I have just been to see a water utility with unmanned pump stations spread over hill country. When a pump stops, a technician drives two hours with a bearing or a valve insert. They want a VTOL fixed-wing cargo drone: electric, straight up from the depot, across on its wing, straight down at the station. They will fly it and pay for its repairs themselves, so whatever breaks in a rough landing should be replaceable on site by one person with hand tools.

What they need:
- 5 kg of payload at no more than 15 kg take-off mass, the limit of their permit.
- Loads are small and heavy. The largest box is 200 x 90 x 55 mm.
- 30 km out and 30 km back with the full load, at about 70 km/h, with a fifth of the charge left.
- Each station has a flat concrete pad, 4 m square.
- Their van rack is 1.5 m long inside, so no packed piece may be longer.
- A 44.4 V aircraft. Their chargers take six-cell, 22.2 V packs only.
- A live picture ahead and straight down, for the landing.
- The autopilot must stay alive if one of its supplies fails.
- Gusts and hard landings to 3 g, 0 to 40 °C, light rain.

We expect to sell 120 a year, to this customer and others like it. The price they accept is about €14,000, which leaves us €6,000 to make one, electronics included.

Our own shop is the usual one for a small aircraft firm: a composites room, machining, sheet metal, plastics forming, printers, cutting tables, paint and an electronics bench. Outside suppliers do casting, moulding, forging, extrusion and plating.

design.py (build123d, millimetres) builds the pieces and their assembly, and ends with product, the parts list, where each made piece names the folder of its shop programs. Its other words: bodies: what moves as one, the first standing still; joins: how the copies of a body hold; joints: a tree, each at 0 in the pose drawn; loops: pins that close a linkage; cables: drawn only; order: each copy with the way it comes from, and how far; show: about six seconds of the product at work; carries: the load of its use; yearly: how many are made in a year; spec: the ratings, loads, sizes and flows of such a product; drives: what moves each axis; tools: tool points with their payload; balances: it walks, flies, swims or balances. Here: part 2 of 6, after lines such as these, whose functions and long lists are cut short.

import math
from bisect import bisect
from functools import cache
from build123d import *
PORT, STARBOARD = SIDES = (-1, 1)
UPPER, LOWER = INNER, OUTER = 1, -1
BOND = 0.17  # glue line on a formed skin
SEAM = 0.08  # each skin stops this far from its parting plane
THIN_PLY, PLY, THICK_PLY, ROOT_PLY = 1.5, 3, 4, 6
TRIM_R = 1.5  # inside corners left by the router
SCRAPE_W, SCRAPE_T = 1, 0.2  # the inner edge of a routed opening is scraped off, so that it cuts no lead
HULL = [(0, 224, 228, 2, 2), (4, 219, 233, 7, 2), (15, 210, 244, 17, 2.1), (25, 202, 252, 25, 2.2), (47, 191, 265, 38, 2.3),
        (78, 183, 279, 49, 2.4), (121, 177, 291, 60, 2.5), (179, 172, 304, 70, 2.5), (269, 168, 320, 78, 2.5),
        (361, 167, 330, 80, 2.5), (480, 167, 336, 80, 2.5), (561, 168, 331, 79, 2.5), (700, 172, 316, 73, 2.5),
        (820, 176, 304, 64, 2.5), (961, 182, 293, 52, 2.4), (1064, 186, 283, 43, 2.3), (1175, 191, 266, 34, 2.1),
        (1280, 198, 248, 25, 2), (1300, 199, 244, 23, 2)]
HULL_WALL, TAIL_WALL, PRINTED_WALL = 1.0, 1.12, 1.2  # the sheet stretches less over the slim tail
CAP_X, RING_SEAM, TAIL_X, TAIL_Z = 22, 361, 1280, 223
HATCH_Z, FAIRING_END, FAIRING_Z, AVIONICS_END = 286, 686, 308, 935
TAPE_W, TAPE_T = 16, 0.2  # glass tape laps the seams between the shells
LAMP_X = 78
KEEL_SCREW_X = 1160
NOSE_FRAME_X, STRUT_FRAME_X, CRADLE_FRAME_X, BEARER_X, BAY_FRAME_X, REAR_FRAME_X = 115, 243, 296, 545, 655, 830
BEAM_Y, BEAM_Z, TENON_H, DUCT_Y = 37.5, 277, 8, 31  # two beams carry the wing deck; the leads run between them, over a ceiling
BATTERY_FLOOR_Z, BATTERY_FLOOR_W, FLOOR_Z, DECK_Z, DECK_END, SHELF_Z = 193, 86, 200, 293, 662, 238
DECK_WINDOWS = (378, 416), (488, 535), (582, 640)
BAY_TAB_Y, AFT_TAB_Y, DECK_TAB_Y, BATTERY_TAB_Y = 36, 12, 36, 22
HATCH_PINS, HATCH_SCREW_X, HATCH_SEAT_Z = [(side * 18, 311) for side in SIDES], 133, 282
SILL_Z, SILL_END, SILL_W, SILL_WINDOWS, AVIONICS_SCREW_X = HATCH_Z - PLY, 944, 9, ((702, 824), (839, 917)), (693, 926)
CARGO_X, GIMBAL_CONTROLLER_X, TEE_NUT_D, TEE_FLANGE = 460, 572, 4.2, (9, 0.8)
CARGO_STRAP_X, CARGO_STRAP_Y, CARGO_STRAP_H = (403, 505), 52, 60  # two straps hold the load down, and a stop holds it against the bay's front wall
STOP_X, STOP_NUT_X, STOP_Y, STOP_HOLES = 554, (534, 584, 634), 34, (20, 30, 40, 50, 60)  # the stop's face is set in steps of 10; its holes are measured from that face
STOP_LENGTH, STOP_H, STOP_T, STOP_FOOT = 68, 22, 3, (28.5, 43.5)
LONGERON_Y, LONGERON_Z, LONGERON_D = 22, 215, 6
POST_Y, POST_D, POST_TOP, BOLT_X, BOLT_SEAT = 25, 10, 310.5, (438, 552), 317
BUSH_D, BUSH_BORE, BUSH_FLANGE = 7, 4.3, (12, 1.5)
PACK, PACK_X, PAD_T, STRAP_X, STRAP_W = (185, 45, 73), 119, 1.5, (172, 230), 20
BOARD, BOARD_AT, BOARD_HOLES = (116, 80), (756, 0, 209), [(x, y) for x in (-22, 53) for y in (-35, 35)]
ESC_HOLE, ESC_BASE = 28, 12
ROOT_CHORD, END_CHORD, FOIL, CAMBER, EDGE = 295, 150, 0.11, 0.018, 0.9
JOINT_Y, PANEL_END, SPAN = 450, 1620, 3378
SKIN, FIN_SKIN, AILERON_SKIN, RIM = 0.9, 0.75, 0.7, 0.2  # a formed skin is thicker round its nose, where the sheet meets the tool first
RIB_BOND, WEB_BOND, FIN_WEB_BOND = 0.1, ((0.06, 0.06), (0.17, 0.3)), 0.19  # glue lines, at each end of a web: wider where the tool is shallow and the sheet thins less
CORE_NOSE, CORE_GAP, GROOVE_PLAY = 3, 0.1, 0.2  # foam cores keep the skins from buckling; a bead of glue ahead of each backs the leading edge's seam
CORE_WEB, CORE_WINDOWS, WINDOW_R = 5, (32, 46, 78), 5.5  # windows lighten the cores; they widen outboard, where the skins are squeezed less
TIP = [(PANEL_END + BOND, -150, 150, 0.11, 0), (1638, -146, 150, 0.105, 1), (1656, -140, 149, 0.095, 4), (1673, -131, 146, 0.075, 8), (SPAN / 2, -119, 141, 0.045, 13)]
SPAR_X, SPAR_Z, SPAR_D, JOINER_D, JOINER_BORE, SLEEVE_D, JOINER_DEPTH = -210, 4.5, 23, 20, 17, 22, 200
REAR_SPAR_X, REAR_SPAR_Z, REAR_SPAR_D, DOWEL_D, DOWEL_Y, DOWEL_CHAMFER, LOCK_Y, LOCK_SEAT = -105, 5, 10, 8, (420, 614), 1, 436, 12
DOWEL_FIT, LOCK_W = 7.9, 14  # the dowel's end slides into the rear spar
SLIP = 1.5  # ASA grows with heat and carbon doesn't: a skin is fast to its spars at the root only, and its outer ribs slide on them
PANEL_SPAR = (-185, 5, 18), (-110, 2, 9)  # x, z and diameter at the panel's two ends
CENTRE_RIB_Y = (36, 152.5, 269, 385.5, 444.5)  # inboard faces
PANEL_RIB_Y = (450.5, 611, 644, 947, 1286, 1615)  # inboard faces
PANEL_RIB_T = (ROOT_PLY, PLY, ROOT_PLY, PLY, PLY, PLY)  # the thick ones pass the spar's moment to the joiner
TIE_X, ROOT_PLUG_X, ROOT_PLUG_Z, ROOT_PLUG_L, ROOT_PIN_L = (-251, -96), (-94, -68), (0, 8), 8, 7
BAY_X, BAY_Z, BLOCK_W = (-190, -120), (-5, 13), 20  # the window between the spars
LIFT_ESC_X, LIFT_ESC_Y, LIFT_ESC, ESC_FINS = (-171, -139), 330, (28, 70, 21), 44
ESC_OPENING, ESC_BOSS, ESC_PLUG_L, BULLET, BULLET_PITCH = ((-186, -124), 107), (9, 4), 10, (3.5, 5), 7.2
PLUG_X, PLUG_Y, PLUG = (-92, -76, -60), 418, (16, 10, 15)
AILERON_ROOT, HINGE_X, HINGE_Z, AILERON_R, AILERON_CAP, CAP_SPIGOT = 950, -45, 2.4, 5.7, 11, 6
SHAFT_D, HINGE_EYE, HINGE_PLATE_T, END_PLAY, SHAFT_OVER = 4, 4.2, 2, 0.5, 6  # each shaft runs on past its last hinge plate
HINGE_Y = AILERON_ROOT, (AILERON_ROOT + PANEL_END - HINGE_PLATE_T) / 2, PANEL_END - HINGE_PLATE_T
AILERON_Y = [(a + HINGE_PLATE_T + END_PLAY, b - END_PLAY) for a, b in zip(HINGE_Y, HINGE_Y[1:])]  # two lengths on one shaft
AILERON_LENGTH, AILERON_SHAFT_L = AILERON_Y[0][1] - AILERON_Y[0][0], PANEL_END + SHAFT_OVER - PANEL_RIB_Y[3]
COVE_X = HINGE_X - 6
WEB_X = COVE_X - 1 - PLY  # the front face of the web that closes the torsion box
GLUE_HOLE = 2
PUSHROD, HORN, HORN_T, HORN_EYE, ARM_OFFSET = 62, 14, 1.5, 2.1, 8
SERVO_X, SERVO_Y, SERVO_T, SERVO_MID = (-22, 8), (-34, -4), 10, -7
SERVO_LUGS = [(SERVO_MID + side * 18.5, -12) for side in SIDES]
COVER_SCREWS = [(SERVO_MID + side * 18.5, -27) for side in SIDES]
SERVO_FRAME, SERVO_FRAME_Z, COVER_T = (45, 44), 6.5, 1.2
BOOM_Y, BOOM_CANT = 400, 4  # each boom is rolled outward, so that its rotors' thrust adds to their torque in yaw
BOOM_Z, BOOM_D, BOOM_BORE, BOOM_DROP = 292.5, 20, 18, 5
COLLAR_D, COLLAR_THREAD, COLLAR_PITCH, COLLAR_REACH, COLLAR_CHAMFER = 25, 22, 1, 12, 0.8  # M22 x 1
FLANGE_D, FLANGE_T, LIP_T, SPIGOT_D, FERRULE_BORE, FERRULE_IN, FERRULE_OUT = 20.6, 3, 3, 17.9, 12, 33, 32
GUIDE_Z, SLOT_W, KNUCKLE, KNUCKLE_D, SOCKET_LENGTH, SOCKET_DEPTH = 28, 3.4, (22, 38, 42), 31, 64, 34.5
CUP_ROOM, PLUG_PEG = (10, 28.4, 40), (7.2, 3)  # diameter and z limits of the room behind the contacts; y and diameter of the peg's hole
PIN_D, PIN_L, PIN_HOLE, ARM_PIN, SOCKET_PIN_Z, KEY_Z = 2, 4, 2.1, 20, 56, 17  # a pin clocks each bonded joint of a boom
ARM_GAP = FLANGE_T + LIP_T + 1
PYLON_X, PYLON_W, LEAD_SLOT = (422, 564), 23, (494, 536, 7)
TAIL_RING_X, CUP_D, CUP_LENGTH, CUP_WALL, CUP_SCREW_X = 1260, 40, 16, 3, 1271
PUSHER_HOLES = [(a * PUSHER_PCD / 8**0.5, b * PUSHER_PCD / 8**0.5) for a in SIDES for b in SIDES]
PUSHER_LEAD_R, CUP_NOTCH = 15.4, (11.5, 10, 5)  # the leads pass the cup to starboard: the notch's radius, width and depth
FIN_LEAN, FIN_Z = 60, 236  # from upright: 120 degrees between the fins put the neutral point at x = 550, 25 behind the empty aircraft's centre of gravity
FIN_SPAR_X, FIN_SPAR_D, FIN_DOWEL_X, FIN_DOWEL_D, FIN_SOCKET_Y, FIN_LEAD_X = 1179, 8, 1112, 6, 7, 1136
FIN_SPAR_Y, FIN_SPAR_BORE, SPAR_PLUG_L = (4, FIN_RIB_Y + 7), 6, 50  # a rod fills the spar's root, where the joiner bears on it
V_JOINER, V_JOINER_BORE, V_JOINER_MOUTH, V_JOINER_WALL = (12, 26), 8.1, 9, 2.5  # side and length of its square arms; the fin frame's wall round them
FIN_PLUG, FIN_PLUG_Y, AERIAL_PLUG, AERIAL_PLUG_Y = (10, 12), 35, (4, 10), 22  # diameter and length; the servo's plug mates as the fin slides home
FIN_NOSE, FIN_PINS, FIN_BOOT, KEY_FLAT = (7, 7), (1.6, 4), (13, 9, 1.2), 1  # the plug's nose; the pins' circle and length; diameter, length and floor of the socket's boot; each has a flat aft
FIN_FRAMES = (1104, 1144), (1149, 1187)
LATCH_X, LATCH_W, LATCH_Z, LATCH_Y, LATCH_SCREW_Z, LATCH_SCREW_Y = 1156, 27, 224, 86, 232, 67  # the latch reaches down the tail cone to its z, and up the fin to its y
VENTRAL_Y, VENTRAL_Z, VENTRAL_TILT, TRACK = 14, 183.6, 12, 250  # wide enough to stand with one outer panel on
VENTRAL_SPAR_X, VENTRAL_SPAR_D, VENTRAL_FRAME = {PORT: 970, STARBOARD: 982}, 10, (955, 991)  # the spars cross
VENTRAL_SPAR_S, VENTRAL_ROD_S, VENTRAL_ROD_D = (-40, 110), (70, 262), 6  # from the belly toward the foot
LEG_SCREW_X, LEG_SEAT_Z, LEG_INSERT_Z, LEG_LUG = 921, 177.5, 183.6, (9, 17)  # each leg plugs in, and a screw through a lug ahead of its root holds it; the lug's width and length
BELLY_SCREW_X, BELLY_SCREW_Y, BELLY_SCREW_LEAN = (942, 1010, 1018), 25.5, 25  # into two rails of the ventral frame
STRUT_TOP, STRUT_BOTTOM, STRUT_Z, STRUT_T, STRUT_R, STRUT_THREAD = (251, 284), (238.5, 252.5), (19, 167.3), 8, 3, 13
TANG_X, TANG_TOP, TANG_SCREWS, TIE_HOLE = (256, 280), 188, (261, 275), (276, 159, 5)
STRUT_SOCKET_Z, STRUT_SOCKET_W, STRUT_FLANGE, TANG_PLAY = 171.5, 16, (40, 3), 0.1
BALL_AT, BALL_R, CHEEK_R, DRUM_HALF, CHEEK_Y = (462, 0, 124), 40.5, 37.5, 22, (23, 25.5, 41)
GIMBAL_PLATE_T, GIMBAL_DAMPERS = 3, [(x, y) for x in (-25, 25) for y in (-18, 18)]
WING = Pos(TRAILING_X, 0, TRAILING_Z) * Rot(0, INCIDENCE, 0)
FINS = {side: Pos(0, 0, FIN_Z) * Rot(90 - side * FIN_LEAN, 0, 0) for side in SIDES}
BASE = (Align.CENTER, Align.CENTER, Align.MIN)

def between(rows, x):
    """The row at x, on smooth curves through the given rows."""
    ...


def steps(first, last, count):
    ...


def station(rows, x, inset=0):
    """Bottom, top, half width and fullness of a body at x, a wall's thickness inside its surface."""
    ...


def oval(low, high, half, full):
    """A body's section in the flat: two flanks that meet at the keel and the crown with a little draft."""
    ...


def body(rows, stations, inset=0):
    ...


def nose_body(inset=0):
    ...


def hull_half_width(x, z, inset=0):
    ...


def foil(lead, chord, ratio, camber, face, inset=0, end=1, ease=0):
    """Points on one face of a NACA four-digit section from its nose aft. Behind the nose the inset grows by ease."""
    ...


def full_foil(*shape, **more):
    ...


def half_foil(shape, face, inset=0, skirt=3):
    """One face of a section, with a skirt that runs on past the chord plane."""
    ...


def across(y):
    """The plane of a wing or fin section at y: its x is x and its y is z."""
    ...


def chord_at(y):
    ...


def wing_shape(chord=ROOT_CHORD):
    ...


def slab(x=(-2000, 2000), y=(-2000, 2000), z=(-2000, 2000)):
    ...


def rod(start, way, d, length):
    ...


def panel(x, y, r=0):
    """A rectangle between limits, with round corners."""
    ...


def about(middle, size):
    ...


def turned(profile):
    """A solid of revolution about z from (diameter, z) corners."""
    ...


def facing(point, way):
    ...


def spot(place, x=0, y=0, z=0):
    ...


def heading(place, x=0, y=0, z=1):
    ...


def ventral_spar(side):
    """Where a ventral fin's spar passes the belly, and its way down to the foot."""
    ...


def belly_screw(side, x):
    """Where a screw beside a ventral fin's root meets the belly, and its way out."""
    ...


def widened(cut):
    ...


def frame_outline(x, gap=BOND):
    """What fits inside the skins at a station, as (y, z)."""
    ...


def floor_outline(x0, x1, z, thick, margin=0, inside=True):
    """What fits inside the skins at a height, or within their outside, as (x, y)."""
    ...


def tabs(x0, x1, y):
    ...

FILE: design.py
def make_cargo_floor():
    with BuildPart() as part:
        with BuildSketch():
            add([floor_outline(RING_SEAM + PLY, BAY_FRAME_X, FLOOR_Z, PLY), *tabs(RING_SEAM + SEAM, BAY_FRAME_X + PLY, BAY_TAB_Y)])
            with Locations(*[(BALL_AT[0] + x, y) for x, y in GIMBAL_DAMPERS]):
                Circle(1.7, mode=Mode.SUBTRACT)
            with Locations(*[(x, side * CARGO_STRAP_Y) for x in CARGO_STRAP_X for side in SIDES]):  # the straps are laced through these and bonded under the floor before the shells close
                SlotOverall(STRAP_W + 6, 4, mode=Mode.SUBTRACT)
            with Locations(*[(x, side * STOP_Y) for x in STOP_NUT_X for side in SIDES]):
                Circle(TEE_NUT_D / 2, mode=Mode.SUBTRACT)
            with Locations((392, 0), BALL_AT[:2]):  # the second opens the pan motor's screws
                Circle(16, mode=Mode.SUBTRACT)
            add(panel((GIMBAL_CONTROLLER_X + 22, GIMBAL_CONTROLLER_X + 68), (-22, 22), 8), mode=Mode.SUBTRACT)  # the controller comes out here
        extrude(amount=PLY)
    return part.part


def make_cargo_stop():
    """x = 0 is the face that the load bears on. Between its feet it clears the screws in the floor."""
    inner, outer = STOP_FOOT
    with BuildPart() as part:
        add(slab((0, STOP_T), about(0, 2 * outer), (0, STOP_H)))
        add(slab(y=about(0, 2 * inner), z=(0, 2.5)), mode=Mode.SUBTRACT)
        add([slab((0, STOP_LENGTH), (side * inner, side * outer), (0, STOP_T)) for side in SIDES])
        with BuildSketch(*[across(side * (outer - STOP_T / 2)) for side in SIDES]):
            Polygon((0, 0), (STOP_LENGTH, 0), (STOP_LENGTH, STOP_T + 2), (STOP_T, STOP_H), (0, STOP_H), align=None)
        extrude(amount=STOP_T / 2, both=True)
        with Locations(*[(x, side * STOP_Y, STOP_T) for x in STOP_HOLES for side in SIDES]):
            Hole(1.7)
    return part.part


def make_avionics_floor():
    with BuildPart() as part:
        with BuildSketch():
            add([floor_outline(BAY_FRAME_X + PLY, REAR_FRAME_X, FLOOR_Z, PLY), *tabs(BAY_FRAME_X, REAR_FRAME_X + PLY, AFT_TAB_Y)])
            with Locations(*[(BOARD_AT[0] + x, y) for x, y in BOARD_HOLES]):
                Circle(TEE_NUT_D / 2, mode=Mode.SUBTRACT)
            add([panel((668, 722), (-48, 48), 10), panel((744, 800), (-27, 27), 10)], mode=Mode.SUBTRACT)
        extrude(amount=PLY)
    return part.part


def make_wing_deck():
    with BuildPart() as part:
        with BuildSketch():
            add([floor_outline(RING_SEAM + PLY, DECK_END, DECK_Z, THICK_PLY), *tabs(RING_SEAM + SEAM, RING_SEAM + 10, DECK_TAB_Y)])
            with Locations(*[(x, side * POST_Y) for x in BOLT_X for side in SIDES]):
                Circle(POST_D / 2 + 0.1, mode=Mode.SUBTRACT)
            add([panel(x, about(0, 2 * DUCT_Y + 4), 6) for x in DECK_WINDOWS], mode=Mode.SUBTRACT)
            add([panel(x, (side * (BEAM_Y + 8), side * (hull_half_width(x[1], DECK_Z + THICK_PLY) - 10)), 4) for x in DECK_WINDOWS for side in SIDES], mode=Mode.SUBTRACT)
        extrude(amount=THICK_PLY)
    return part.part


def make_deck_beam():
    """As (x, z). Its tenons hang the frames at both ends of the cargo bay from the wing deck, so that the door's opening carries nothing."""
    with BuildPart() as part:
        with BuildSketch():
            add([panel((RING_SEAM + PLY, BAY_FRAME_X), (BEAM_Z, DECK_Z)), panel((RING_SEAM + SEAM, BAY_FRAME_X + PLY), (BEAM_Z, BEAM_Z + TENON_H))])
        extrude(amount=ROOT_PLY)
    return part.part


def make_bay_ceiling():
    """Closes deck and beams to a box, and keeps the load off the leads."""
    with BuildPart() as part:
        with BuildSketch():
            add(panel((RING_SEAM + PLY, BAY_FRAME_X), about(0, 2 * BEAM_Y + ROOT_PLY)))
        extrude(amount=THIN_PLY)
    return part.part


SILL_LAND = 1


def sill_blank():
    """Above a narrow land its edges are bevelled to the shells."""
    def level(z):
        return (Pos(0, 0, z) * floor_outline(BAY_FRAME_X + PLY, SILL_END, SILL_Z + z, 0)).outer_wire()

    return Solid.make_loft([Pos(0, 0, -SILL_LAND) * level(SILL_LAND), level(SILL_LAND), level(PLY)], ruled=True)


def make_avionics_sill():
    """Carries the tail's bending past the hatch."""
    with BuildPart() as part:
        add(sill_blank())
        with BuildSketch():
            windows = [floor_outline(*x, SILL_Z, PLY, SILL_W) for x in SILL_WINDOWS]
            add([window.fillet_2d(5, window.vertices()) for window in windows])
            add(panel((BAY_FRAME_X - 10, FAIRING_END - 4), about(0, 2 * DUCT_Y + 2), 4))  # the leads leave the duct here
            with Locations(*[(x, 0) for x in AVIONICS_SCREW_X]):
                Circle(TEE_NUT_D / 2)
        extrude(amount=PLY, mode=Mode.SUBTRACT)
    return part.part


POST_H = POST_TOP - DECK_Z
POST_PROFILE = [(POST_D - 1, POST_H), (POST_D, POST_H - 0.5), (POST_D, 0), (18, 0), (18, -2)]


def make_wing_post():
    with BuildPart() as part:
        add(turned([(0, POST_H), *POST_PROFILE, (0, -2)]))
        Cylinder(2, 50, mode=Mode.SUBTRACT)  # M4
    return part.part


def make_autopilot_tray():
    with BuildPart() as part:
        with BuildSketch():
            add(panel((BOARD_HOLES[0][0] - 7, BOARD_HOLES[-1][0] + 7), about(0, BOARD[1] + 4), 6))
            with Locations(*BOARD_HOLES):
                Circle(1.7, mode=Mode.SUBTRACT)
            add([panel((-10, 41), (side * 26, side * 36), 4) for side in SIDES], mode=Mode.SUBTRACT)
        extrude(amount=PLY)
    return part.part


LAMP_Z = station(HULL, LAMP_X)[1] - 5.6
HATCH_RIB_X = RING_SEAM - 2 * PLY - 0.3


def make_hatch_rib():
    with BuildPart() as part:
        with BuildSketch():
            add(frame_outline(HATCH_RIB_X))
            add([panel((-90, 90), (150, HATCH_Z + 4)), panel((-54, 54), (250, 304), 10)], mode=Mode.SUBTRACT)
            with Locations(*HATCH_PINS):
                Circle(2.05, mode=Mode.SUBTRACT)
        extrude(amount=PLY)
    return part.part


def make_hatch_boss():
    with BuildPart() as part:
        with Locations((HATCH_SCREW_X, 0, HATCH_SEAT_Z)):
            Cylinder(7, 20, align=BASE)
        add(nose_body(HULL_WALL + BOND), mode=Mode.INTERSECT)
        add([rod((HATCH_SCREW_X, 0, HATCH_SEAT_Z), (0, 0, 1), 3.4, 20), rod((HATCH_SCREW_X, 0, HATCH_SEAT_Z + 5), (0, 0, 1), 6.5, 20)], mode=Mode.SUBTRACT)
    return part.part


def make_lamp_holder():
    with BuildPart() as part:
        with Locations((LAMP_X, 0, LAMP_Z + 1)):
            Cylinder(6, 20, align=BASE)
            Cylinder(2.6, 20, align=BASE, mode=Mode.SUBTRACT)
        add(nose_body(HULL_WALL + BOND), mode=Mode.INTERSECT)
    return part.part


def make_hatch_post():
    with BuildPart() as part:
        with BuildSketch():
            Polygon((NOSE_FRAME_X + PLY - HATCH_SCREW_X, -20), (6, -6), (6, 6), (NOSE_FRAME_X + PLY - HATCH_SCREW_X, 20), align=None)
        extrude(amount=-9)
        Hole(2)
    return part.part


def tang_pocket():
    """In plan, with its corners relieved for the cutter."""
    x, y = (TANG_X[0] - TANG_PLAY, TANG_X[1] + TANG_PLAY), about(0, STRUT_T + 2 * TANG_PLAY)
    with BuildSketch() as sketch:
        add(panel(x, y))
        with Locations(*[(a, b) for a in (x[0] + 1.5, x[1] - 1.5) for b in (y[0] + 1.5, y[1] - 1.5)]):
            Circle(2.2)
    return sketch.face()


STRUT_SOCKET_X = STRUT_FRAME_X + PLY, CRADLE_FRAME_X


def make_strut_socket():
    """Its flange is bonded under the battery floor."""
    with BuildPart() as part:
        add(slab(STRUT_SOCKET_X, about(0, STRUT_SOCKET_W), (STRUT_SOCKET_Z, BATTERY_FLOOR_Z)))
        add(slab(STRUT_SOCKET_X, about(0, STRUT_FLANGE[0]), (BATTERY_FLOOR_Z - STRUT_FLANGE[1], BATTERY_FLOOR_Z)))
        extrude(Pos(0, 0, TANG_TOP) * tang_pocket(), amount=20, dir=(0, 0, -1), mode=Mode.SUBTRACT)
        with Locations(*[(x, 0, BATTERY_FLOOR_Z) for x in TANG_SCREWS]):
            Hole(2.25, BATTERY_FLOOR_Z - TANG_TOP)
    return part.part


def tail_frame(x0, x1, relief=0.2):
    """Bonded at the flanks; it leaves the seams at keel and crown free."""
    sections = [(x, *station(HULL, x, TAIL_WALL + BOND)) for x in steps(x0, x1, 3)]
    return Solid.make_loft([Plane.YZ.offset(x) * oval(low + relief, high - relief, half, full) for x, low, high, half, full in sections])


def longeron_holes():
    return [rod((REAR_FRAME_X, side * LONGERON_Y, LONGERON_Z), (1, 0, 0), LONGERON_D + 0.3, 400) for side in SIDES]


def make_ventral_frame():
    """Sockets for the legs' spars; two rails spread their load along the belly."""
    x0, x1 = VENTRAL_FRAME
    ends = LEG_SCREW_X - 6, BELLY_SCREW_X[-1] + 4
    pads = [slab((ends[0], LEG_SCREW_X + 6), (side * 9, side * 21), (170, 192)) for side in SIDES]  # for the legs' screws
    with BuildPart() as part:
        add(tail_frame(*ends))
        add(slab(VENTRAL_FRAME).fuse(*(slab(y=about(side * (BELLY_SCREW_Y - 1), 9), z=(170, 199)) for side in SIDES), *pads), mode=Mode.INTERSECT)
        with BuildSketch(Plane.YZ.offset(x0)):
            Polygon((-60, 300), (-60, 206), (-27, 206), (-27, 220), (27, 220), (27, 206), (60, 206), (60, 300), align=None)
        extrude(amount=x1 - x0 - 4, mode=Mode.SUBTRACT)
        add(body(HULL, steps(x0, x1 + 1, 2), 9) & slab(z=(223, 300)), mode=Mode.SUBTRACT)
        add(longeron_holes(), mode=Mode.SUBTRACT)
        for root, way in map(ventral_spar, SIDES):
            add(rod(root + way * VENTRAL_SPAR_S[0], way, VENTRAL_SPAR_D + 0.1, 60), mode=Mode.SUBTRACT)
            add(rod((root.X, root.Y * 0.6, VENTRAL_Z + 4), (0, 0, -1), VENTRAL_SPAR_D + 1, 10), mode=Mode.SUBTRACT)  # blunts the socket's mouth
        add([rod(seat, -out, 1.8, 7) for side in SIDES for seat, out in (belly_screw(side, x) for x in BELLY_SCREW_X)], mode=Mode.SUBTRACT)
        add([rod((LEG_SCREW_X, side * VENTRAL_Y, LEG_INSERT_Z), (0, 0, up), d, depth) for side in SIDES for up, d, depth in ((1, 4, 12), (-1, 6, 5))], mode=Mode.SUBTRACT)
    return part.part


LATCH_INSERT_Y = hull_half_width(LATCH_X, LATCH_SCREW_Z) - 2.2
KEEL_INSERT_Z = station(HULL, KEEL_SCREW_X)[0] + 2.2


def v_outline(more=0, further=0):
    """As (y, z) from the line where the fins' planes meet: the joiner's two arms, more all round, and further at their ends."""
    half, length, lean = V_JOINER[0] / 2 + more, V_JOINER[1] + more + further, math.radians(FIN_LEAN)
    end = [(length * math.sin(lean) + way * half * math.cos(lean), length * math.cos(lean) - way * half * math.sin(lean)) for way in (1, -1)]
    return Face(Wire.make_polygon([(0, -half / math.sin(lean)), *end, (0, half / math.sin(lean)), *((-y, z) for y, z in end[::-1])]))


# Mouth and way of each spar's bore, in the joiner's axes
V_JOINER_BORES = [(way * V_JOINER[1] + (0, 0, V_JOINER[0] / 2), -way) for side in SIDES for way in [Vector(0, 1, 0).rotate(Axis.Z, -side * FIN_LEAN)]]
V_JOINER_DEPTH = V_JOINER[1] - FIN_SPAR_Y[0] + 0.5


def make_v_joiner():
    """Carries the two fins' bending from spar to spar."""
    with BuildPart() as part:
        outline = v_outline()
        extrude(outline.fillet_2d(4, [v for v in outline.vertices() if abs(v.X) < 0.01 and v.Y > 0]), amount=V_JOINER[0], dir=(0, 0, 1))
        with Locations(*[facing(mouth, -way) for mouth, way in V_JOINER_BORES]):
            CounterSinkHole(V_JOINER_BORE / 2, V_JOINER_MOUTH / 2, V_JOINER_DEPTH, 90)
            with Locations(Pos(0, 0, -V_JOINER_DEPTH) * Rot(180, 0, 0)):  # the drill's point
                Cone(V_JOINER_BORE / 2, 0, 0.3 * V_JOINER_BORE, align=BASE, mode=Mode.SUBTRACT)
    return part.part


def keyed(d, z, gap=0):
    """A length of the fin's connector or of its seat: round, with a flat toward +x."""
    return rod((0, 0, min(z)), (0, 0, 1), d + 2 * gap, max(z) - min(z)) & slab((-d, d / 2 - KEY_FLAT + gap))


FIN_PLUG_PLACE = Plane((FIN_LEAD_X, FIN_PLUG_Y, 0), x_dir=(1, 0, 0), z_dir=(0, 1, 0)).location
FIN_SOCKET_BACK = -0.2 - FIN_PLUG[1]
FIN_BOOT_BACK = FIN_SOCKET_BACK - FIN_BOOT[2]


def make_fin_frame(aft):
    """A ring. The front one has sockets for the fins' dowels and the servos' connectors; the rear one boxes the spars' joiner, on a web across the ring."""
    x0, x1 = FIN_FRAMES[aft]
    joiner = Plane.YZ.offset(FIN_SPAR_X - V_JOINER[0] / 2 - BOND) * Pos(0, FIN_Z)
    keep = [slab(y=(side * (LONGERON_Y - 5), side * 60), z=about(LONGERON_Z, 10), x=(x1 - 16, x1 + 2)) for side in SIDES]
    if aft:
        keep += [Solid.extrude(Pos(-V_JOINER_WALL, 0, 0) * (joiner * v_outline(V_JOINER_WALL, 20)), (30, 0, 0))]
        keep += [slab((x1 - 4, x1 + 2), (-60, 60), (LONGERON_Z + 4, FIN_Z + 8))]
        keep += [rod((LATCH_X, side * (LATCH_INSERT_Y - 9), LATCH_SCREW_Z), (0, side, 0), 10, 20) for side in SIDES]
        keep += [rod((KEEL_SCREW_X, 0, KEEL_INSERT_Z + 7), (0, 0, -1), 10, 20)]
    else:
        keep += [rod(spot(fin, FIN_DOWEL_X), heading(fin, 0, 1, 0), FIN_DOWEL_D + 6, 70) for fin in FINS.values()]
        keep += [slab((x1 - 4, x1 + 2), (-60, 60), (LONGERON_Z + 4, LONGERON_Z + 12))]
        keep += [fin * FIN_PLUG_PLACE * rod((0, 0, FIN_BOOT_BACK - 2), (0, 0, 1), FIN_BOOT[0] + 4, 30) for fin in FINS.values()]
    with BuildPart() as part:
        add(tail_frame(x0, x1))
        add(body(HULL, steps(x0 - 1, x1 + 1, 2), TAIL_WALL + 2.3).cut(*keep), mode=Mode.SUBTRACT)
        add(longeron_holes(), mode=Mode.SUBTRACT)
        x, d = (FIN_SPAR_X, FIN_SPAR_D) if aft else (FIN_DOWEL_X, FIN_DOWEL_D)
        add([rod(spot(fin, x, FIN_SOCKET_Y), heading(fin, 0, 1, 0), d + 0.3, 70) for fin in FINS.values()], mode=Mode.SUBTRACT)
        if aft:
            pocket = v_outline(BOND)
            extrude(joiner * pocket.fillet_2d(4 - BOND, [v for v in pocket.vertices() if abs(v.X) < 0.01 and v.Y > 0]), amount=30, dir=(1, 0, 0), mode=Mode.SUBTRACT)
            for start, way in [*(((LATCH_X, side * LATCH_INSERT_Y, LATCH_SCREW_Z), (0, side, 0)) for side in SIDES), ((KEEL_SCREW_X, 0, KEEL_INSERT_Z), (0, 0, -1))]:
                add([rod(start, -Vector(way), 4, 12), rod(start, way, 6, 5)], mode=Mode.SUBTRACT)
        else:
            seat = [keyed(FIN_BOOT[0], (FIN_BOOT_BACK, 20), 0.1), rod((0, 0, FIN_BOOT_BACK), (0, 0, -1), FIN_NOSE[0], 3)]
            add([fin * FIN_PLUG_PLACE * each for fin in FINS.values() for each in seat], mode=Mode.SUBTRACT)
    return part.part


CUP_SCREW_R = CUP_D / 2 + 4


def make_tail_ring():
    with BuildPart() as part:
        add(tail_frame(TAIL_RING_X, TAIL_X, 0))
        add(rod((TAIL_RING_X, 0, TAIL_Z), (1, 0, 0), CUP_D + 0.3, 30), mode=Mode.SUBTRACT)
        for face in (UPPER, LOWER):
            add([rod((CUP_SCREW_X, 0, TAIL_Z), (0, 0, face), 3.4, 30), rod((CUP_SCREW_X, 0, TAIL_Z + face * CUP_SCREW_R), (0, 0, face), 6.2, 5)], mode=Mode.SUBTRACT)
    return part.part


CUP_CENTRE_HOLE = 8


def make_pusher_cup():
    """z = 0 is the motor's seat; the cup reaches forward into the tail ring."""
    with BuildPart() as part:
        add(turned([(0, 0), (CUP_D - 1, 0), (CUP_D, -0.5), (CUP_D, 0.5 - CUP_LENGTH), (CUP_D - 1, -CUP_LENGTH),
                    (CUP_D - 2 * CUP_WALL, -CUP_LENGTH), (CUP_D - 2 * CUP_WALL, -CUP_WALL), (0, -CUP_WALL)]))
        Hole(CUP_CENTRE_HOLE / 2)
        with Locations(*PUSHER_HOLES):
            Hole(1.7, CUP_WALL)
        extrude(panel((CUP_NOTCH[0], CUP_D), about(0, CUP_NOTCH[1]), CUP_NOTCH[1] / 2 - 0.01), amount=CUP_NOTCH[2], dir=(0, 0, -1), mode=Mode.SUBTRACT)
        add(rod((0, -CUP_D, CUP_SCREW_X - TAIL_X), (0, 1, 0), 3, 2 * CUP_D), mode=Mode.SUBTRACT)  # M3
    return part.part


# ================================================================ wing

def wing_half(face, sections, inset=0, skirt=3):
    (y0, c0), (y1, c1) = sections
    if c0 == c1:
        return Solid.extrude(Face(across(y0) * half_foil(wing_shape(c0), face, inset, skirt)), (0, y1 - y0, 0))
    return Solid.make_loft([across(y) * half_foil(wing_shape(chord), face, inset, skirt) for y, chord in zip(steps(y0, y1, 3), steps(c0, c1, 3))])


def centre_sections(past):
    return [(side * (JOINT_Y + past), ROOT_CHORD) for side in SIDES]


def panel_sections(side, past):
    return [(side * y, chord_at(y)) for y in (JOINT_Y - past, PANEL_END + past)]


def circle(x, y, d):
    return Face(Wire.make_circle(d / 2, Plane((x, y, 0))))


def wing_x(x, z):
    """The wing's own x of a place given in the aircraft's axes."""
    return (WING.inverse() * Pos(x, 0, z)).position.X


def centre_cuts(face):
    if face == UPPER:
        holes = [circle(wing_x(x, 330), side * y, d) for x in BOLT_X for y, d in ((POST_Y, 9), (BOOM_Y, 10)) for side in SIDES]
        return holes + [circle(REAR_SPAR_X, side * LOCK_Y, 8) for side in SIDES]
    cuts = [circle(wing_x(x, 302), side * y, POST_D + play) for x in BOLT_X for y, play in ((POST_Y, 1), (BOOM_Y, 2 * SLIP)) for side in SIDES]
    cuts += [panel(x, about(0, 2 * DUCT_Y + 4), 5) for x in ((-188, -146), ROOT_PLUG_X)]
    for side in SIDES:
        cuts.append(panel([wing_x(x, 302) for x in LEAD_SLOT[:2]], about(side * BOOM_Y, LEAD_SLOT[2] + 4), 5))
        cuts.append(panel(ESC_OPENING[0], about(side * LIFT_ESC_Y, ESC_OPENING[1]), 2))
    return cuts + [panel((PLUG_X[0] - PLUG[0] / 2 - 0.1, PLUG_X[-1] + PLUG[0] / 2 + 0.1), about(side * PLUG_Y, PLUG[1] + 0.2), 2) for side in SIDES]


def servo_opening(hinge_x, start):
    """The opening for a servo's cover, from the rib that carries its frame."""
    return about(hinge_x - PUSHROD + SERVO_MID, SERVO_FRAME[0] + 2), (start - 0.6, start + SERVO_FRAME[1] + 0.6)


def panel_cuts(side, face):
    x, y = servo_opening(HINGE_X, AILERON_ROOT)
    cuts = [panel((COVE_X, 20), (side * AILERON_ROOT, side * (PANEL_END + 20)), TRIM_R)]
    return cuts + [panel(x, (side * y[0], side * y[1]), 2)] * (face == LOWER)


def make_centre_skin(face):
    with BuildPart() as part:
        add(wing_half(face, centre_sections(1)))
        add(slab((-400, 0), about(0, 2 * (JOINT_Y - SLIP)), (face * SEAM, face * 50)), mode=Mode.INTERSECT)
        add(wing_half(face, centre_sections(2), SKIN), mode=Mode.SUBTRACT)
        extrude(centre_cuts(face), amount=40, both=True, mode=Mode.SUBTRACT)
        if face == LOWER:
            inside = wing_half(face, centre_sections(2), SKIN - SCRAPE_T)
            passages = [cut for cut in centre_cuts(face) if len(cut.edges()) > 1 and abs(cut.center().Y) < PLUG_Y - PLUG[1]]
            add([extrude(widened(cut), amount=40, both=True, mode=Mode.PRIVATE) & inside for cut in passages], mode=Mode.SUBTRACT)
    return part.part


def make_panel_skin(side, face):
    with BuildPart() as part:
        add(wing_half(face, panel_sections(side, 1)))
        add(slab((-400, 0), (side * (JOINT_Y + 0.2), side * PANEL_END), (face * SEAM, face * 50)), mode=Mode.INTERSECT)
        add(wing_half(face, panel_sections(side, 2), SKIN), mode=Mode.SUBTRACT)
        extrude(panel_cuts(side, face), amount=40, both=True, mode=Mode.SUBTRACT)
    return part.part


def rib_outline(chord, tail=-30, margin=0, ease=0.24):
    return Face(full_foil(*wing_shape(chord), inset=SKIN + RIM + RIB_BOND + margin, end=1 + tail / chord, ease=ease))


def make_centre_rib():
    with BuildPart() as part:
        with BuildSketch():
            add(rib_outline(ROOT_CHORD, margin=0.06, ease=0.12))
            add([circle(SPAR_X, SPAR_Z, SPAR_D + 0.2), circle(REAR_SPAR_X, REAR_SPAR_Z, REAR_SPAR_D + 0.2)], mode=Mode.SUBTRACT)
            add([panel(BAY_X, BAY_Z, 3), panel((-264, -230), (-6, 11), 8), panel(ROOT_PLUG_X, ROOT_PLUG_Z, 3.5)], mode=Mode.SUBTRACT)
        extrude(amount=PLY)
    return part.part


def make_spar_tie():
    """Bonded to a front and a rear bolt block, so that the bolts don't twist the spars."""
    with BuildPart() as part:
        with BuildSketch():
            add(rib_outline(ROOT_CHORD, margin=0.28) & panel(TIE_X, (-30, 30)))
            add([circle(SPAR_X, SPAR_Z, SPAR_D + 0.2), circle(REAR_SPAR_X, REAR_SPAR_Z, REAR_SPAR_D + 0.2), panel((-186, -146), (0, 10), 4.9)], mode=Mode.SUBTRACT)
        extrude(amount=PLY)
    return part.part


def panel_spar_at(y):
    """x, z and diameter of the outer panel's tapered spar."""
    return [a + (b - a) * (y - JOINT_Y) / (PANEL_END - JOINT_Y) for a, b in zip(*PANEL_SPAR)]


def make_panel_rib(k):
    y, thick = PANEL_RIB_Y[k], PANEL_RIB_T[k]
    chord = chord_at(y + thick)
    spar_x, spar_z, spar_d = panel_spar_at(y + thick / 2)
    with BuildPart() as part:
        with BuildSketch():
            add(rib_outline(chord))
            if y > AILERON_ROOT:
                add(panel((WEB_X, 0), (-20, 20)), mode=Mode.SUBTRACT)
            with Locations((spar_x, spar_z)):
                Ellipse(spar_d / 2 + 0.1 + thick / 30, spar_d / 2 + 0.1, mode=Mode.SUBTRACT)
            if y < JOINT_Y + JOINER_DEPTH:
                add(circle(SPAR_X, SPAR_Z, SLEEVE_D + 0.2), mode=Mode.SUBTRACT)
            if thick == ROOT_PLY:
                add(panel((18 - chord, SPAR_X - SLEEVE_D / 2 - 8), (-4, 8), 5), mode=Mode.SUBTRACT)
            if y < DOWEL_Y[1]:
                add(circle(REAR_SPAR_X, REAR_SPAR_Z, DOWEL_D + 0.2), mode=Mode.SUBTRACT)
            if y + PLY == AILERON_ROOT:
                add([circle(HINGE_X, HINGE_Z, SHAFT_D + 0.5), circle(-80, 4, 7)], mode=Mode.SUBTRACT)
            else:
                depth = FOIL * chord * 0.4
                add(panel((spar_x + spar_d / 2 + 6, -116 if y < DOWEL_Y[1] else -chord * 0.3 - 22), about(CAMBER * chord, depth), depth / 2 - 0.1), mode=Mode.SUBTRACT)
                if y < AILERON_ROOT:
                    add(circle(-80, 4, 7) if k else panel(ROOT_PLUG_X, ROOT_PLUG_Z, 3.5), mode=Mode.SUBTRACT)
        extrude(amount=thick)
    return part.part


def web_outline(shape_at, x, ends, count, skin, bonds):
    """As (y, z): what fits between the skins at x."""
    edges = [Edge.make_spline([(y, between(foil(*shape_at(y), face, skin + bond), x)[0]) for y, bond in zip(steps(*ends, count), steps(*bonds, count))]) for face in (UPPER, LOWER)]
    return Face(Wire([*edges, *(Edge.make_line(edges[0] @ t, edges[1] @ t) for t in (0, 1))]))


def make_aileron_web(outer):
    """Bonded to both skins, it closes the torsion box ahead of the aileron."""
    y0, y1 = AILERON_Y[outer]
    with BuildPart() as part:
        extrude(web_outline(lambda y: wing_shape(chord_at(y)), WEB_X + PLY, (y0 - END_PLAY, y1 + END_PLAY), 4, SKIN, WEB_BOND[outer]), amount=PLY, dir=(0, 0, 1))
    return part.part

def core_blank(shape_at, stations, tail, skin=SKIN):
    """What fills the skins, from the nose to a little past the x of its tail."""
    def section(y):
        lead, chord, *_ = shape = shape_at(y)
        return across(y) * full_foil(*shape, inset=skin + RIM + RIB_BOND, end=(tail + 2 - lead) / chord, ease=BOND - RIM - RIB_BOND)

    return Solid.make_loft([section(y) for y in stations])


def core_plan(shape_at, stations, tail, spars_at, widest):
    """Its outline, with a row of windows ahead of and behind the x limits of its spars."""
    corners = [(shape_at(y)[0] + CORE_NOSE, y) for y in stations]
    first, last = sorted((stations[0], stations[-1]))
    webs = steps(first, last - CORE_WEB, math.ceil((last - first - CORE_WEB) / (widest + CORE_WEB)))
    with BuildSketch() as sketch:
        add(Face(Wire.make_polygon([*corners, (tail, stations[-1]), (tail, stations[0])])))
        for y0, y1 in zip(webs, webs[1:]):
            near, far = [[(x, y) for x in (shape_at(y)[0] + CORE_NOSE + CORE_WEB, spars_at(abs(y))[0] - CORE_WEB, spars_at(abs(y))[1] + CORE_WEB, tail - CORE_WEB)] for y in (y0 + CORE_WEB, y1)]
            windows = [Face(Wire.make_polygon([near[k], near[k + 1], far[k + 1], far[k]])) for k in (0, 2) if near[k + 1] > near[k]]
            add([window.fillet_2d(WINDOW_R, window.vertices()) for window in windows], mode=Mode.SUBTRACT)
    return sketch.face()


def groove(first, last):
    """The floor of a groove between two (x limits, y, z)."""
    return Face(Wire.make_polygon([(x, y, z) for (limits, y, z), way in ((first, 1), (last, -1)) for x in limits[::way]]))


def tube_groove(tube_at, ends, face=LOWER):
    """Room for a tube, open toward face; tube_at gives its x, z and diameter."""
    return groove(*[(about(x, d + 2 * GROOVE_PLAY), y, z - face * (d / 2 + GROOVE_PLAY)) for y in ends for x, z, d in [tube_at(abs(y))]]), face


def lead_groove(x, z, ends):
    return groove(*[(x, y, z) for y in ends]), LOWER


def centre_core():
    """Its blank, its plan, and its grooves as (floor, the face that it opens to)."""
    stations = CORE_GAP, CENTRE_RIB_Y[1] - CENTRE_RIB_Y[0] - PLY - CORE_GAP
    past = stations[0] - 12, stations[1] + 12
    grooves = [tube_groove(lambda y: (SPAR_X, SPAR_Z, SPAR_D), past), tube_groove(lambda y: (REAR_SPAR_X, REAR_SPAR_Z, REAR_SPAR_D), past),
               lead_groove(BAY_X, BAY_Z[1] + 1.2, past), lead_groove(ROOT_PLUG_X, ROOT_PLUG_Z[1], past)]
    outline = (lambda y: wing_shape()), stations, -30
    return core_blank(*outline), core_plan(*outline, lambda y: about(SPAR_X, SPAR_D), CORE_WINDOWS[0]), grooves


# y limits of the outer panel's cores: between ribs, or between hinge plates
CORE_BAYS = {"root core": (PANEL_RIB_Y[0] + ROOT_PLY, PANEL_RIB_Y[1]), "inner core": (PANEL_RIB_Y[2] + ROOT_PLY, PANEL_RIB_Y[3]),
             "outer core": (HINGE_Y[0] + HINGE_PLATE_T, HINGE_Y[1]), "tip core": (PANEL_RIB_Y[4] + PLY, PANEL_RIB_Y[5])}


def panel_core(side, bay):
    def spars_at(y):
        x, _, d = panel_spar_at(y)
        return SPAR_X - SLEEVE_D / 2 if bay == "root core" else x - d / 2, x + d / 2

    y0, y1 = CORE_BAYS[bay]
    stations, past = (side * (y0 + CORE_GAP), side * (y1 - CORE_GAP)), (side * (y0 - 12), side * (y1 + 12))
    grooves = [tube_groove(panel_spar_at, past)]
    if bay == "root core":
        grooves += [tube_groove(lambda y: (SPAR_X, SPAR_Z, SLEEVE_D), past, UPPER), tube_groove(lambda y: (REAR_SPAR_X, REAR_SPAR_Z, DOWEL_D), past), lead_groove(ROOT_PLUG_X, ROOT_PLUG_Z[1], past)]
    if bay == "inner core":
        grooves.append(lead_groove(about(-80, 8), ROOT_PLUG_Z[1], past))
    if bay == "outer core":
        x, y = servo_opening(HINGE_X, AILERON_ROOT)
        grooves.append((Pos(0, 0, 9) * panel((x[0] - 1, -74), (past[0], side * (y[1] + 2)), 5.5), LOWER))
    outline = (lambda y: wing_shape(chord_at(y))), stations, WEB_X - CORE_GAP if y0 > AILERON_ROOT else -30
    return core_blank(*outline), core_plan(*outline, spars_at, CORE_WINDOWS[bisect(HINGE_Y, y0)]), grooves


def make_core(blank, plan, grooves):
    with BuildPart() as part:
        add(blank)
        extrude(plan, amount=30, both=True, mode=Mode.INTERSECT)
        for floor, face in grooves:
            extrude(floor, amount=40, dir=(0, 0, face), mode=Mode.SUBTRACT)
    return part.part


def make_joiner_block(side):
    """Between two ribs, it boxes the end of the joiner's sleeve to the spar."""
    y0, y1 = PANEL_RIB_Y[1] + PLY + CORE_GAP, PANEL_RIB_Y[2] - CORE_GAP
    spar = [(x, y, z, d) for y in (y0 - 1, y1 + 1) for x, z, d in [panel_spar_at(y)]]
    with BuildPart() as part:
        extrude(across(side * y0) * (rib_outline(chord_at(y1)) & panel((SPAR_X - SLEEVE_D / 2 - 4, spar[1][0] + spar[1][3] / 2 + 3), (-30, 30))), amount=y1 - y0, dir=(0, side, 0))
        add(rod((SPAR_X, side * y0, SPAR_Z), (0, side, 0), SLEEVE_D + 0.3, y1 - y0), mode=Mode.SUBTRACT)
        loft([across(side * y) * circle(x, z, d + 0.3) for x, y, z, d in spar], mode=Mode.SUBTRACT)
    return part.part


def wing_block(x, width):
    """A length of the wing's inside, in the aircraft's axes."""
    whole = Solid.extrude(WING * (across(-width / 2) * rib_outline(ROOT_CHORD, margin=0.28)), (0, width, 0))
    return whole & slab(x)


def make_bolt_block(aft):
    """Takes a wing bolt's load to the spar beside it."""
    x, z, d = (REAR_SPAR_X, REAR_SPAR_Z, REAR_SPAR_D) if aft else (SPAR_X, SPAR_Z, SPAR_D)
    spar = spot(WING, x, 0, z)
    with BuildPart() as part:
        add(wing_block((BOLT_X[aft] - 9, spar.X + d / 2 + 4), BLOCK_W))
        fillet([edge for end in (0, -1) for edge in faces().sort_by(Axis.X)[end].edges() if abs(edge.center().Y) < 1], 2)
        add(rod(spar - (0, BLOCK_W, 0), (0, 1, 0), d + 0.3, 2 * BLOCK_W), mode=Mode.SUBTRACT)
        add([rod((BOLT_X[aft], 0, 290), (0, 0, 1), BUSH_D + 0.2, 50), rod((BOLT_X[aft], 0, POST_TOP), (0, 0, -1), POST_D + 0.5, 20),
             rod((BOLT_X[aft], 0, BUSH_SEAT), (0, 0, 1), BUSH_FLANGE[0] + 0.4, 20)], mode=Mode.SUBTRACT)
    return part.part


BUSH_SEAT = BOLT_SEAT - BUSH_FLANGE[1]
BUSH_PROFILE = [(BUSH_D - 0.6, BUSH_SEAT - POST_TOP), (BUSH_D, BUSH_SEAT - POST_TOP - 0.3), (BUSH_D, 0), (BUSH_FLANGE[0], 0), (BUSH_FLANGE[0], -BUSH_FLANGE[1])]


def make_bolt_bush():
    """Stands on the post, so that the bolt's preload passes the printed block."""
    with BuildPart() as part:
        add(turned([(BUSH_BORE, BUSH_PROFILE[0][1]), *BUSH_PROFILE, (BUSH_BORE, BUSH_PROFILE[-1][1])]))
    return part.part


def make_lock_block():
    """Bonded round the rear spar, it seats the screw that locks the panel's dowel in that spar."""
    with BuildPart() as part:
        extrude(across(0) * (rib_outline(ROOT_CHORD, margin=0.2) & panel(about(REAR_SPAR_X, 18), (-20, 30))), amount=LOCK_W / 2, both=True)
        add([rod((REAR_SPAR_X, -20, REAR_SPAR_Z), (0, 1, 0), REAR_SPAR_D + 0.3, 40), rod((REAR_SPAR_X, 0, REAR_SPAR_Z), (0, 0, 1), 3.4, 20),
             rod((REAR_SPAR_X, 0, LOCK_SEAT), (0, 0, 1), 6.5, 10)], mode=Mode.SUBTRACT)
    return part.part


DOWEL_END = PANEL_RIB_Y[0] - DOWEL_Y[0]


def make_panel_dowel():
    with BuildPart() as part:
        Cylinder(DOWEL_FIT / 2, DOWEL_END, align=BASE)
        chamfer(faces().sort_by(Axis.Z)[0].edges(), DOWEL_CHAMFER)
        with Locations((0, 0, DOWEL_END)):
            Cylinder(DOWEL_D / 2, DOWEL_Y[1] - DOWEL_Y[0] - DOWEL_END, align=BASE)
        add(rod((0, -DOWEL_D, LOCK_Y - DOWEL_Y[0]), (0, 1, 0), 3, 2 * DOWEL_D), mode=Mode.SUBTRACT)  # M3
    return part.part


def make_controller_tray():
    with BuildPart() as part:
        with BuildSketch():
            add(panel((BAY_X[0] + 3.5, BAY_X[1] - 3.5), (CENTRE_RIB_Y[2] - LIFT_ESC_Y, CENTRE_RIB_Y[3] + PLY - LIFT_ESC_Y)))
            with Locations(*[(x, side * ESC_HOLE) for x in LIFT_ESC_X for side in SIDES]):
                Circle(TEE_NUT_D / 2, mode=Mode.SUBTRACT)
            add([panel((BAY_X[0] + 12, BAY_X[1] - 12), y, 6) for y in ((-52, -38), (-18, 18), (38, 52))], mode=Mode.SUBTRACT)
        extrude(amount=PLY)
    return part.part


ESC_Z = BAY_Z[1] - PLY


def make_controller_cover():
    """Flush with the lower skin, it covers the plugs at both ends of two controllers and leaves their fins in the air."""
    def section(inset):
        return Solid.extrude(Face(across(-60) * full_foil(*wing_shape(), inset=inset, end=0.8)), (0, 120, 0))

    (x0, x1), length = ESC_OPENING
    screws = [(x, side * ESC_HOLE, ESC_Z - ESC_BASE) for x in LIFT_ESC_X for side in SIDES]
    with BuildPart() as part:
        extrude(Pos(0, 0, ESC_Z - ESC_BASE) * panel((x0 + 0.3, x1 - 0.3), about(0, length - 0.6), 2), amount=20, dir=(0, 0, -1))
        add(section(COVER_T), mode=Mode.SUBTRACT)
        add([rod(seat, (0, 0, -1), ESC_BOSS[0], 15) for seat in screws])
        add(section(0), mode=Mode.INTERSECT)
        add([slab((x + way * 13.2, x - way * 20), about(0, ESC_FINS + 1)) for x, way in zip(LIFT_ESC_X, (1, -1))], mode=Mode.SUBTRACT)
        add([rod(Vector(seat) - (0, 0, depth), (0, 0, -1), d, 15) for seat in screws for d, depth in ((3.4, 0), (6.5, ESC_BOSS[1]))], mode=Mode.SUBTRACT)
    return part.part


def make_wing_tip(side):
    def section(y, inset=0, end=1):
        lead, chord, ratio, rise = between(TIP, y)
        return across(side * y) * (Pos(0, rise) * full_foil(lead, chord, ratio, CAMBER, inset=inset, end=end))

    with BuildPart() as part:
        add(Solid.make_loft([section(row[0]) for row in TIP]))
        add(Solid.make_loft([section(y, 1.25, 0.83) for y in steps(TIP[0][0] + 1.2, SPAN / 2 - 24, 3)]), mode=Mode.SUBTRACT)
        with BuildSketch(across(side * TIP[0][0])):  # the spigot, inside the skins and bonded to the last rib
            add(rib_outline(END_CHORD) & panel((-END_CHORD, HINGE_X - 26), (-20, 20)))
        extrude(amount=TIP[0][0] - PANEL_RIB_Y[-1] - PLY - RIB_BOND, dir=(0, -side, 0))
        add([rod((x, side * PANEL_RIB_Y[-1], z), (0, side, 0), d + 0.8, 8) for x, z, d in (PANEL_SPAR[1], (HINGE_X, HINGE_Z, SHAFT_D))], mode=Mode.SUBTRACT)
    return part.part


def wedge(radius, length, inset=0, edge=EDGE):
    """A control surface's section about its hinge: a round nose and two flat faces."""
    a = math.atan2(edge, length) + math.acos(radius / math.hypot(length, edge))
    r = radius - inset
    x, z = r * math.cos(a), r * math.sin(a)
    end = max(edge - inset, 0.4)
    tail = x + (z - end) * math.tan(a)
    corners = [(x, -z), (tail, -end), (tail, end), (x, z)]
    return Wire([Edge.make_three_point_arc((x, z), (-r, 0), (x, -z)), *(Edge.make_line(p, q) for p, q in zip(corners, corners[1:]))])


AILERON_SKIN_LENGTH = AILERON_LENGTH - 2 * AILERON_CAP - 2 * SEAM


def make_aileron_skin():
    with BuildPart() as part:
        extrude(Plane.XZ * Face(wedge(AILERON_R, -HINGE_X)), amount=AILERON_SKIN_LENGTH / 2, both=True)
        split(bisect_by=Plane.XY.offset(SEAM))
        extrude(Plane.XZ * Face(wedge(AILERON_R, -HINGE_X + 5, AILERON_SKIN, 0.35)), amount=AILERON_SKIN_LENGTH, both=True, mode=Mode.SUBTRACT)
    return part.part


def make_aileron_tape():
    """Laps the seam inside the aileron's nose."""
    radius = AILERON_R - AILERON_SKIN - RIB_BOND
    with BuildPart() as part:
        with BuildSketch(Plane.XZ):
            Circle(radius)
            Circle(radius - TAPE_T, mode=Mode.SUBTRACT)
            add(panel((-radius, -1), about(0, 2 * radius)), mode=Mode.INTERSECT)
        extrude(amount=AILERON_SKIN_LENGTH / 2 - CAP_SPIGOT - 1, both=True)
    return part.part


def horn_slot(y):
    return slab((4.85, 15.15), about(y, HORN_T + 0.3), (-10, 10))


def make_aileron_cap():
    """y = 0 is the middle of the cap; its spigot points to +y."""
    with BuildPart() as part:
        extrude(Plane.XZ * Face(wedge(AILERON_R, -HINGE_X)), amount=AILERON_CAP / 2, both=True)
        extrude(Plane.XZ * Face(wedge(AILERON_R, -HINGE_X, AILERON_SKIN + 2 * BOND)) & slab((-10, 28)), amount=AILERON_CAP / 2 + CAP_SPIGOT, dir=(0, 1, 0))
        add([rod((0, -20, 0), (0, 1, 0), SHAFT_D + 0.2, 40), horn_slot(0)], mode=Mode.SUBTRACT)
        Hole(GLUE_HOLE / 2)  # the shaft goes in dry, and is bonded through this hole in the two middle caps only
    return part.part


def make_hinge_plate():
    with BuildPart() as part:
        with BuildSketch():
            Polygon((-25, -4), (2, -4), (17, -2.8), (17, 2.8), (2, 4), (-25, 4), align=None)
            Circle(HINGE_EYE / 2, mode=Mode.SUBTRACT)
        extrude(amount=HINGE_PLATE_T)
    return part.part


def make_horn():
    with BuildPart() as part:
        with BuildSketch():
            with BuildLine():
                Polyline((-1.5, HORN - 2.6), (5, 6), (5, -3.5), (15, -3.5), (15, 5.5), (2.1, HORN + 2.1))
                ThreePointArc((2.1, HORN + 2.1), (-2.6, HORN + 1.5), (-1.5, HORN - 2.6))
            make_face()
            add(circle(0, HORN, HORN_EYE), mode=Mode.SUBTRACT)
        extrude(amount=HORN_T)
    return part.part


def servo_frame_outline():
    return panel(about(SERVO_MID, SERVO_FRAME[0]), (ARM_OFFSET - SERVO_FRAME[1], ARM_OFFSET), 2)


def make_servo_frame():
    with BuildPart() as part:
        extrude(Pos(0, 0, -SERVO_T / 2 - 1.2) * servo_frame_outline(), amount=SERVO_T / 2 + 1.2 + SERVO_FRAME_Z)
        add(slab(about(SERVO_MID, 30.6), (SERVO_Y[0] - 0.4, ARM_OFFSET - 1.6), (-SERVO_T / 2, 10)), mode=Mode.SUBTRACT)
        add(slab(about(SERVO_MID, 42.6), (SERVO_LUGS[0][1] - 5, ARM_OFFSET - 1.6), (-1, 10)), mode=Mode.SUBTRACT)
        add(slab(about(SERVO_MID, 50), (-23, -19), (-2, 10)), mode=Mode.SUBTRACT)  # for the lead
        with Locations(*[(x, y, -1) for x, y in SERVO_LUGS]):
            Hole(0.9, 6)
        with Locations(*[(x, y, SERVO_FRAME_Z) for x, y in COVER_SCREWS]):
            Hole(0.9, 8)
    return part.part


def make_servo_cover():
    with BuildPart() as part:
        with BuildSketch():
            add(servo_frame_outline())
            add(panel(about(SERVO_MID, 32), (-2, 2), 1.5), mode=Mode.SUBTRACT)
            with Locations(*COVER_SCREWS):
                Circle(1.25, mode=Mode.SUBTRACT)
        extrude(amount=COVER_T)
    return part.part


# ================================================================ booms

SOCKET_RELIEF = (10.5, 13, 20.4)  # from, to, diameter; the collar ends 1 short of the shoulder
SOCKET_PROFILE = [(COLLAR_THREAD - 1.4, 0), (COLLAR_THREAD, 0.7), (COLLAR_THREAD, KNUCKLE[0]), (KNUCKLE_D, KNUCKLE[1]), (KNUCKLE_D, SOCKET_LENGTH)]


def knuckle_outline():
    with BuildSketch() as sketch:
        Circle(COLLAR_THREAD / 2 + 0.1)
        with Locations((0, -BOOM_DROP)):
            Circle(BOOM_D / 2)
        a = math.asin((COLLAR_THREAD / 2 + 0.1 - BOOM_D / 2) / BOOM_DROP)
        upper, lower = [(r * math.cos(a), y - r * math.sin(a)) for r, y in ((COLLAR_THREAD / 2 + 0.1, 0), (BOOM_D / 2, -BOOM_DROP))]
        Polygon(upper, (-upper[0], upper[1]), (-lower[0], lower[1]), lower, align=None)
    return sketch.face()


def guide_slot():
    """As (z, y): the guide screws run in it, and set the arm's rotation."""
    return panel((-10, GUIDE_Z + SLOT_W / 2), about(0, SLOT_W), SLOT_W / 2 - 0.05)


def make_boom_socket():
    """z runs from the mouth into the boom's middle piece, which lies lower, toward -y."""
    with BuildPart() as part:
        add(turned([(0, 0), *SOCKET_PROFILE, (0, SOCKET_LENGTH)]))
        extrude(knuckle_outline(), amount=KNUCKLE[2], dir=(0, 0, 1), mode=Mode.INTERSECT)
        add(rod((0, -BOOM_DROP, KNUCKLE[2]), (0, 0, 1), SPIGOT_D, SOCKET_LENGTH - KNUCKLE[2]))
        add(turned([(SOCKET_RELIEF[2], SOCKET_RELIEF[0]), (30, SOCKET_RELIEF[0]), (30, SOCKET_RELIEF[1]), (SOCKET_RELIEF[2], SOCKET_RELIEF[1])]), mode=Mode.SUBTRACT)
        add(turned([(0, 0), (BOOM_BORE + 0.6, 0), (BOOM_BORE, 0.3), (BOOM_BORE, SOCKET_DEPTH), (0, SOCKET_DEPTH)]), mode=Mode.SUBTRACT)
        add(rod((0, -BOOM_DROP, SOCKET_DEPTH - 0.5), (0, 0, 1), FERRULE_BORE, 40), mode=Mode.SUBTRACT)
        add([rod((0, 0, 0), (0, 0, 1), CUP_ROOM[0], CUP_ROOM[2]), rod((0, PLUG_PEG[0], SOCKET_DEPTH), (0, 0, 1), PLUG_PEG[1], 20)], mode=Mode.SUBTRACT)
        add(rod((0, -BOOM_DROP, SOCKET_PIN_Z), (0, -1, 0), PIN_HOLE, BOOM_D), mode=Mode.SUBTRACT)
        extrude(Plane.ZY * guide_slot(), amount=20, both=True, mode=Mode.SUBTRACT)
    return part.part


FERRULE_FIT = BOOM_BORE - 0.06
FERRULE_NOSE = [(FERRULE_FIT - 2, FERRULE_IN), (FERRULE_FIT, FERRULE_IN - 1), (FERRULE_FIT, 0), (FLANGE_D, 0), (FLANGE_D, -FLANGE_T)]
FERRULE_TAIL = [(SPIGOT_D - 1, -FERRULE_OUT), (SPIGOT_D, 0.5 - FERRULE_OUT), (SPIGOT_D, -FLANGE_T), (FLANGE_D, -FLANGE_T)]


FERRULE_PINS = [(-1, -ARM_GAP - ARM_PIN), (1, KEY_Z)]  # the way along y, and z: one clocks the arm, one keys the arm's socket
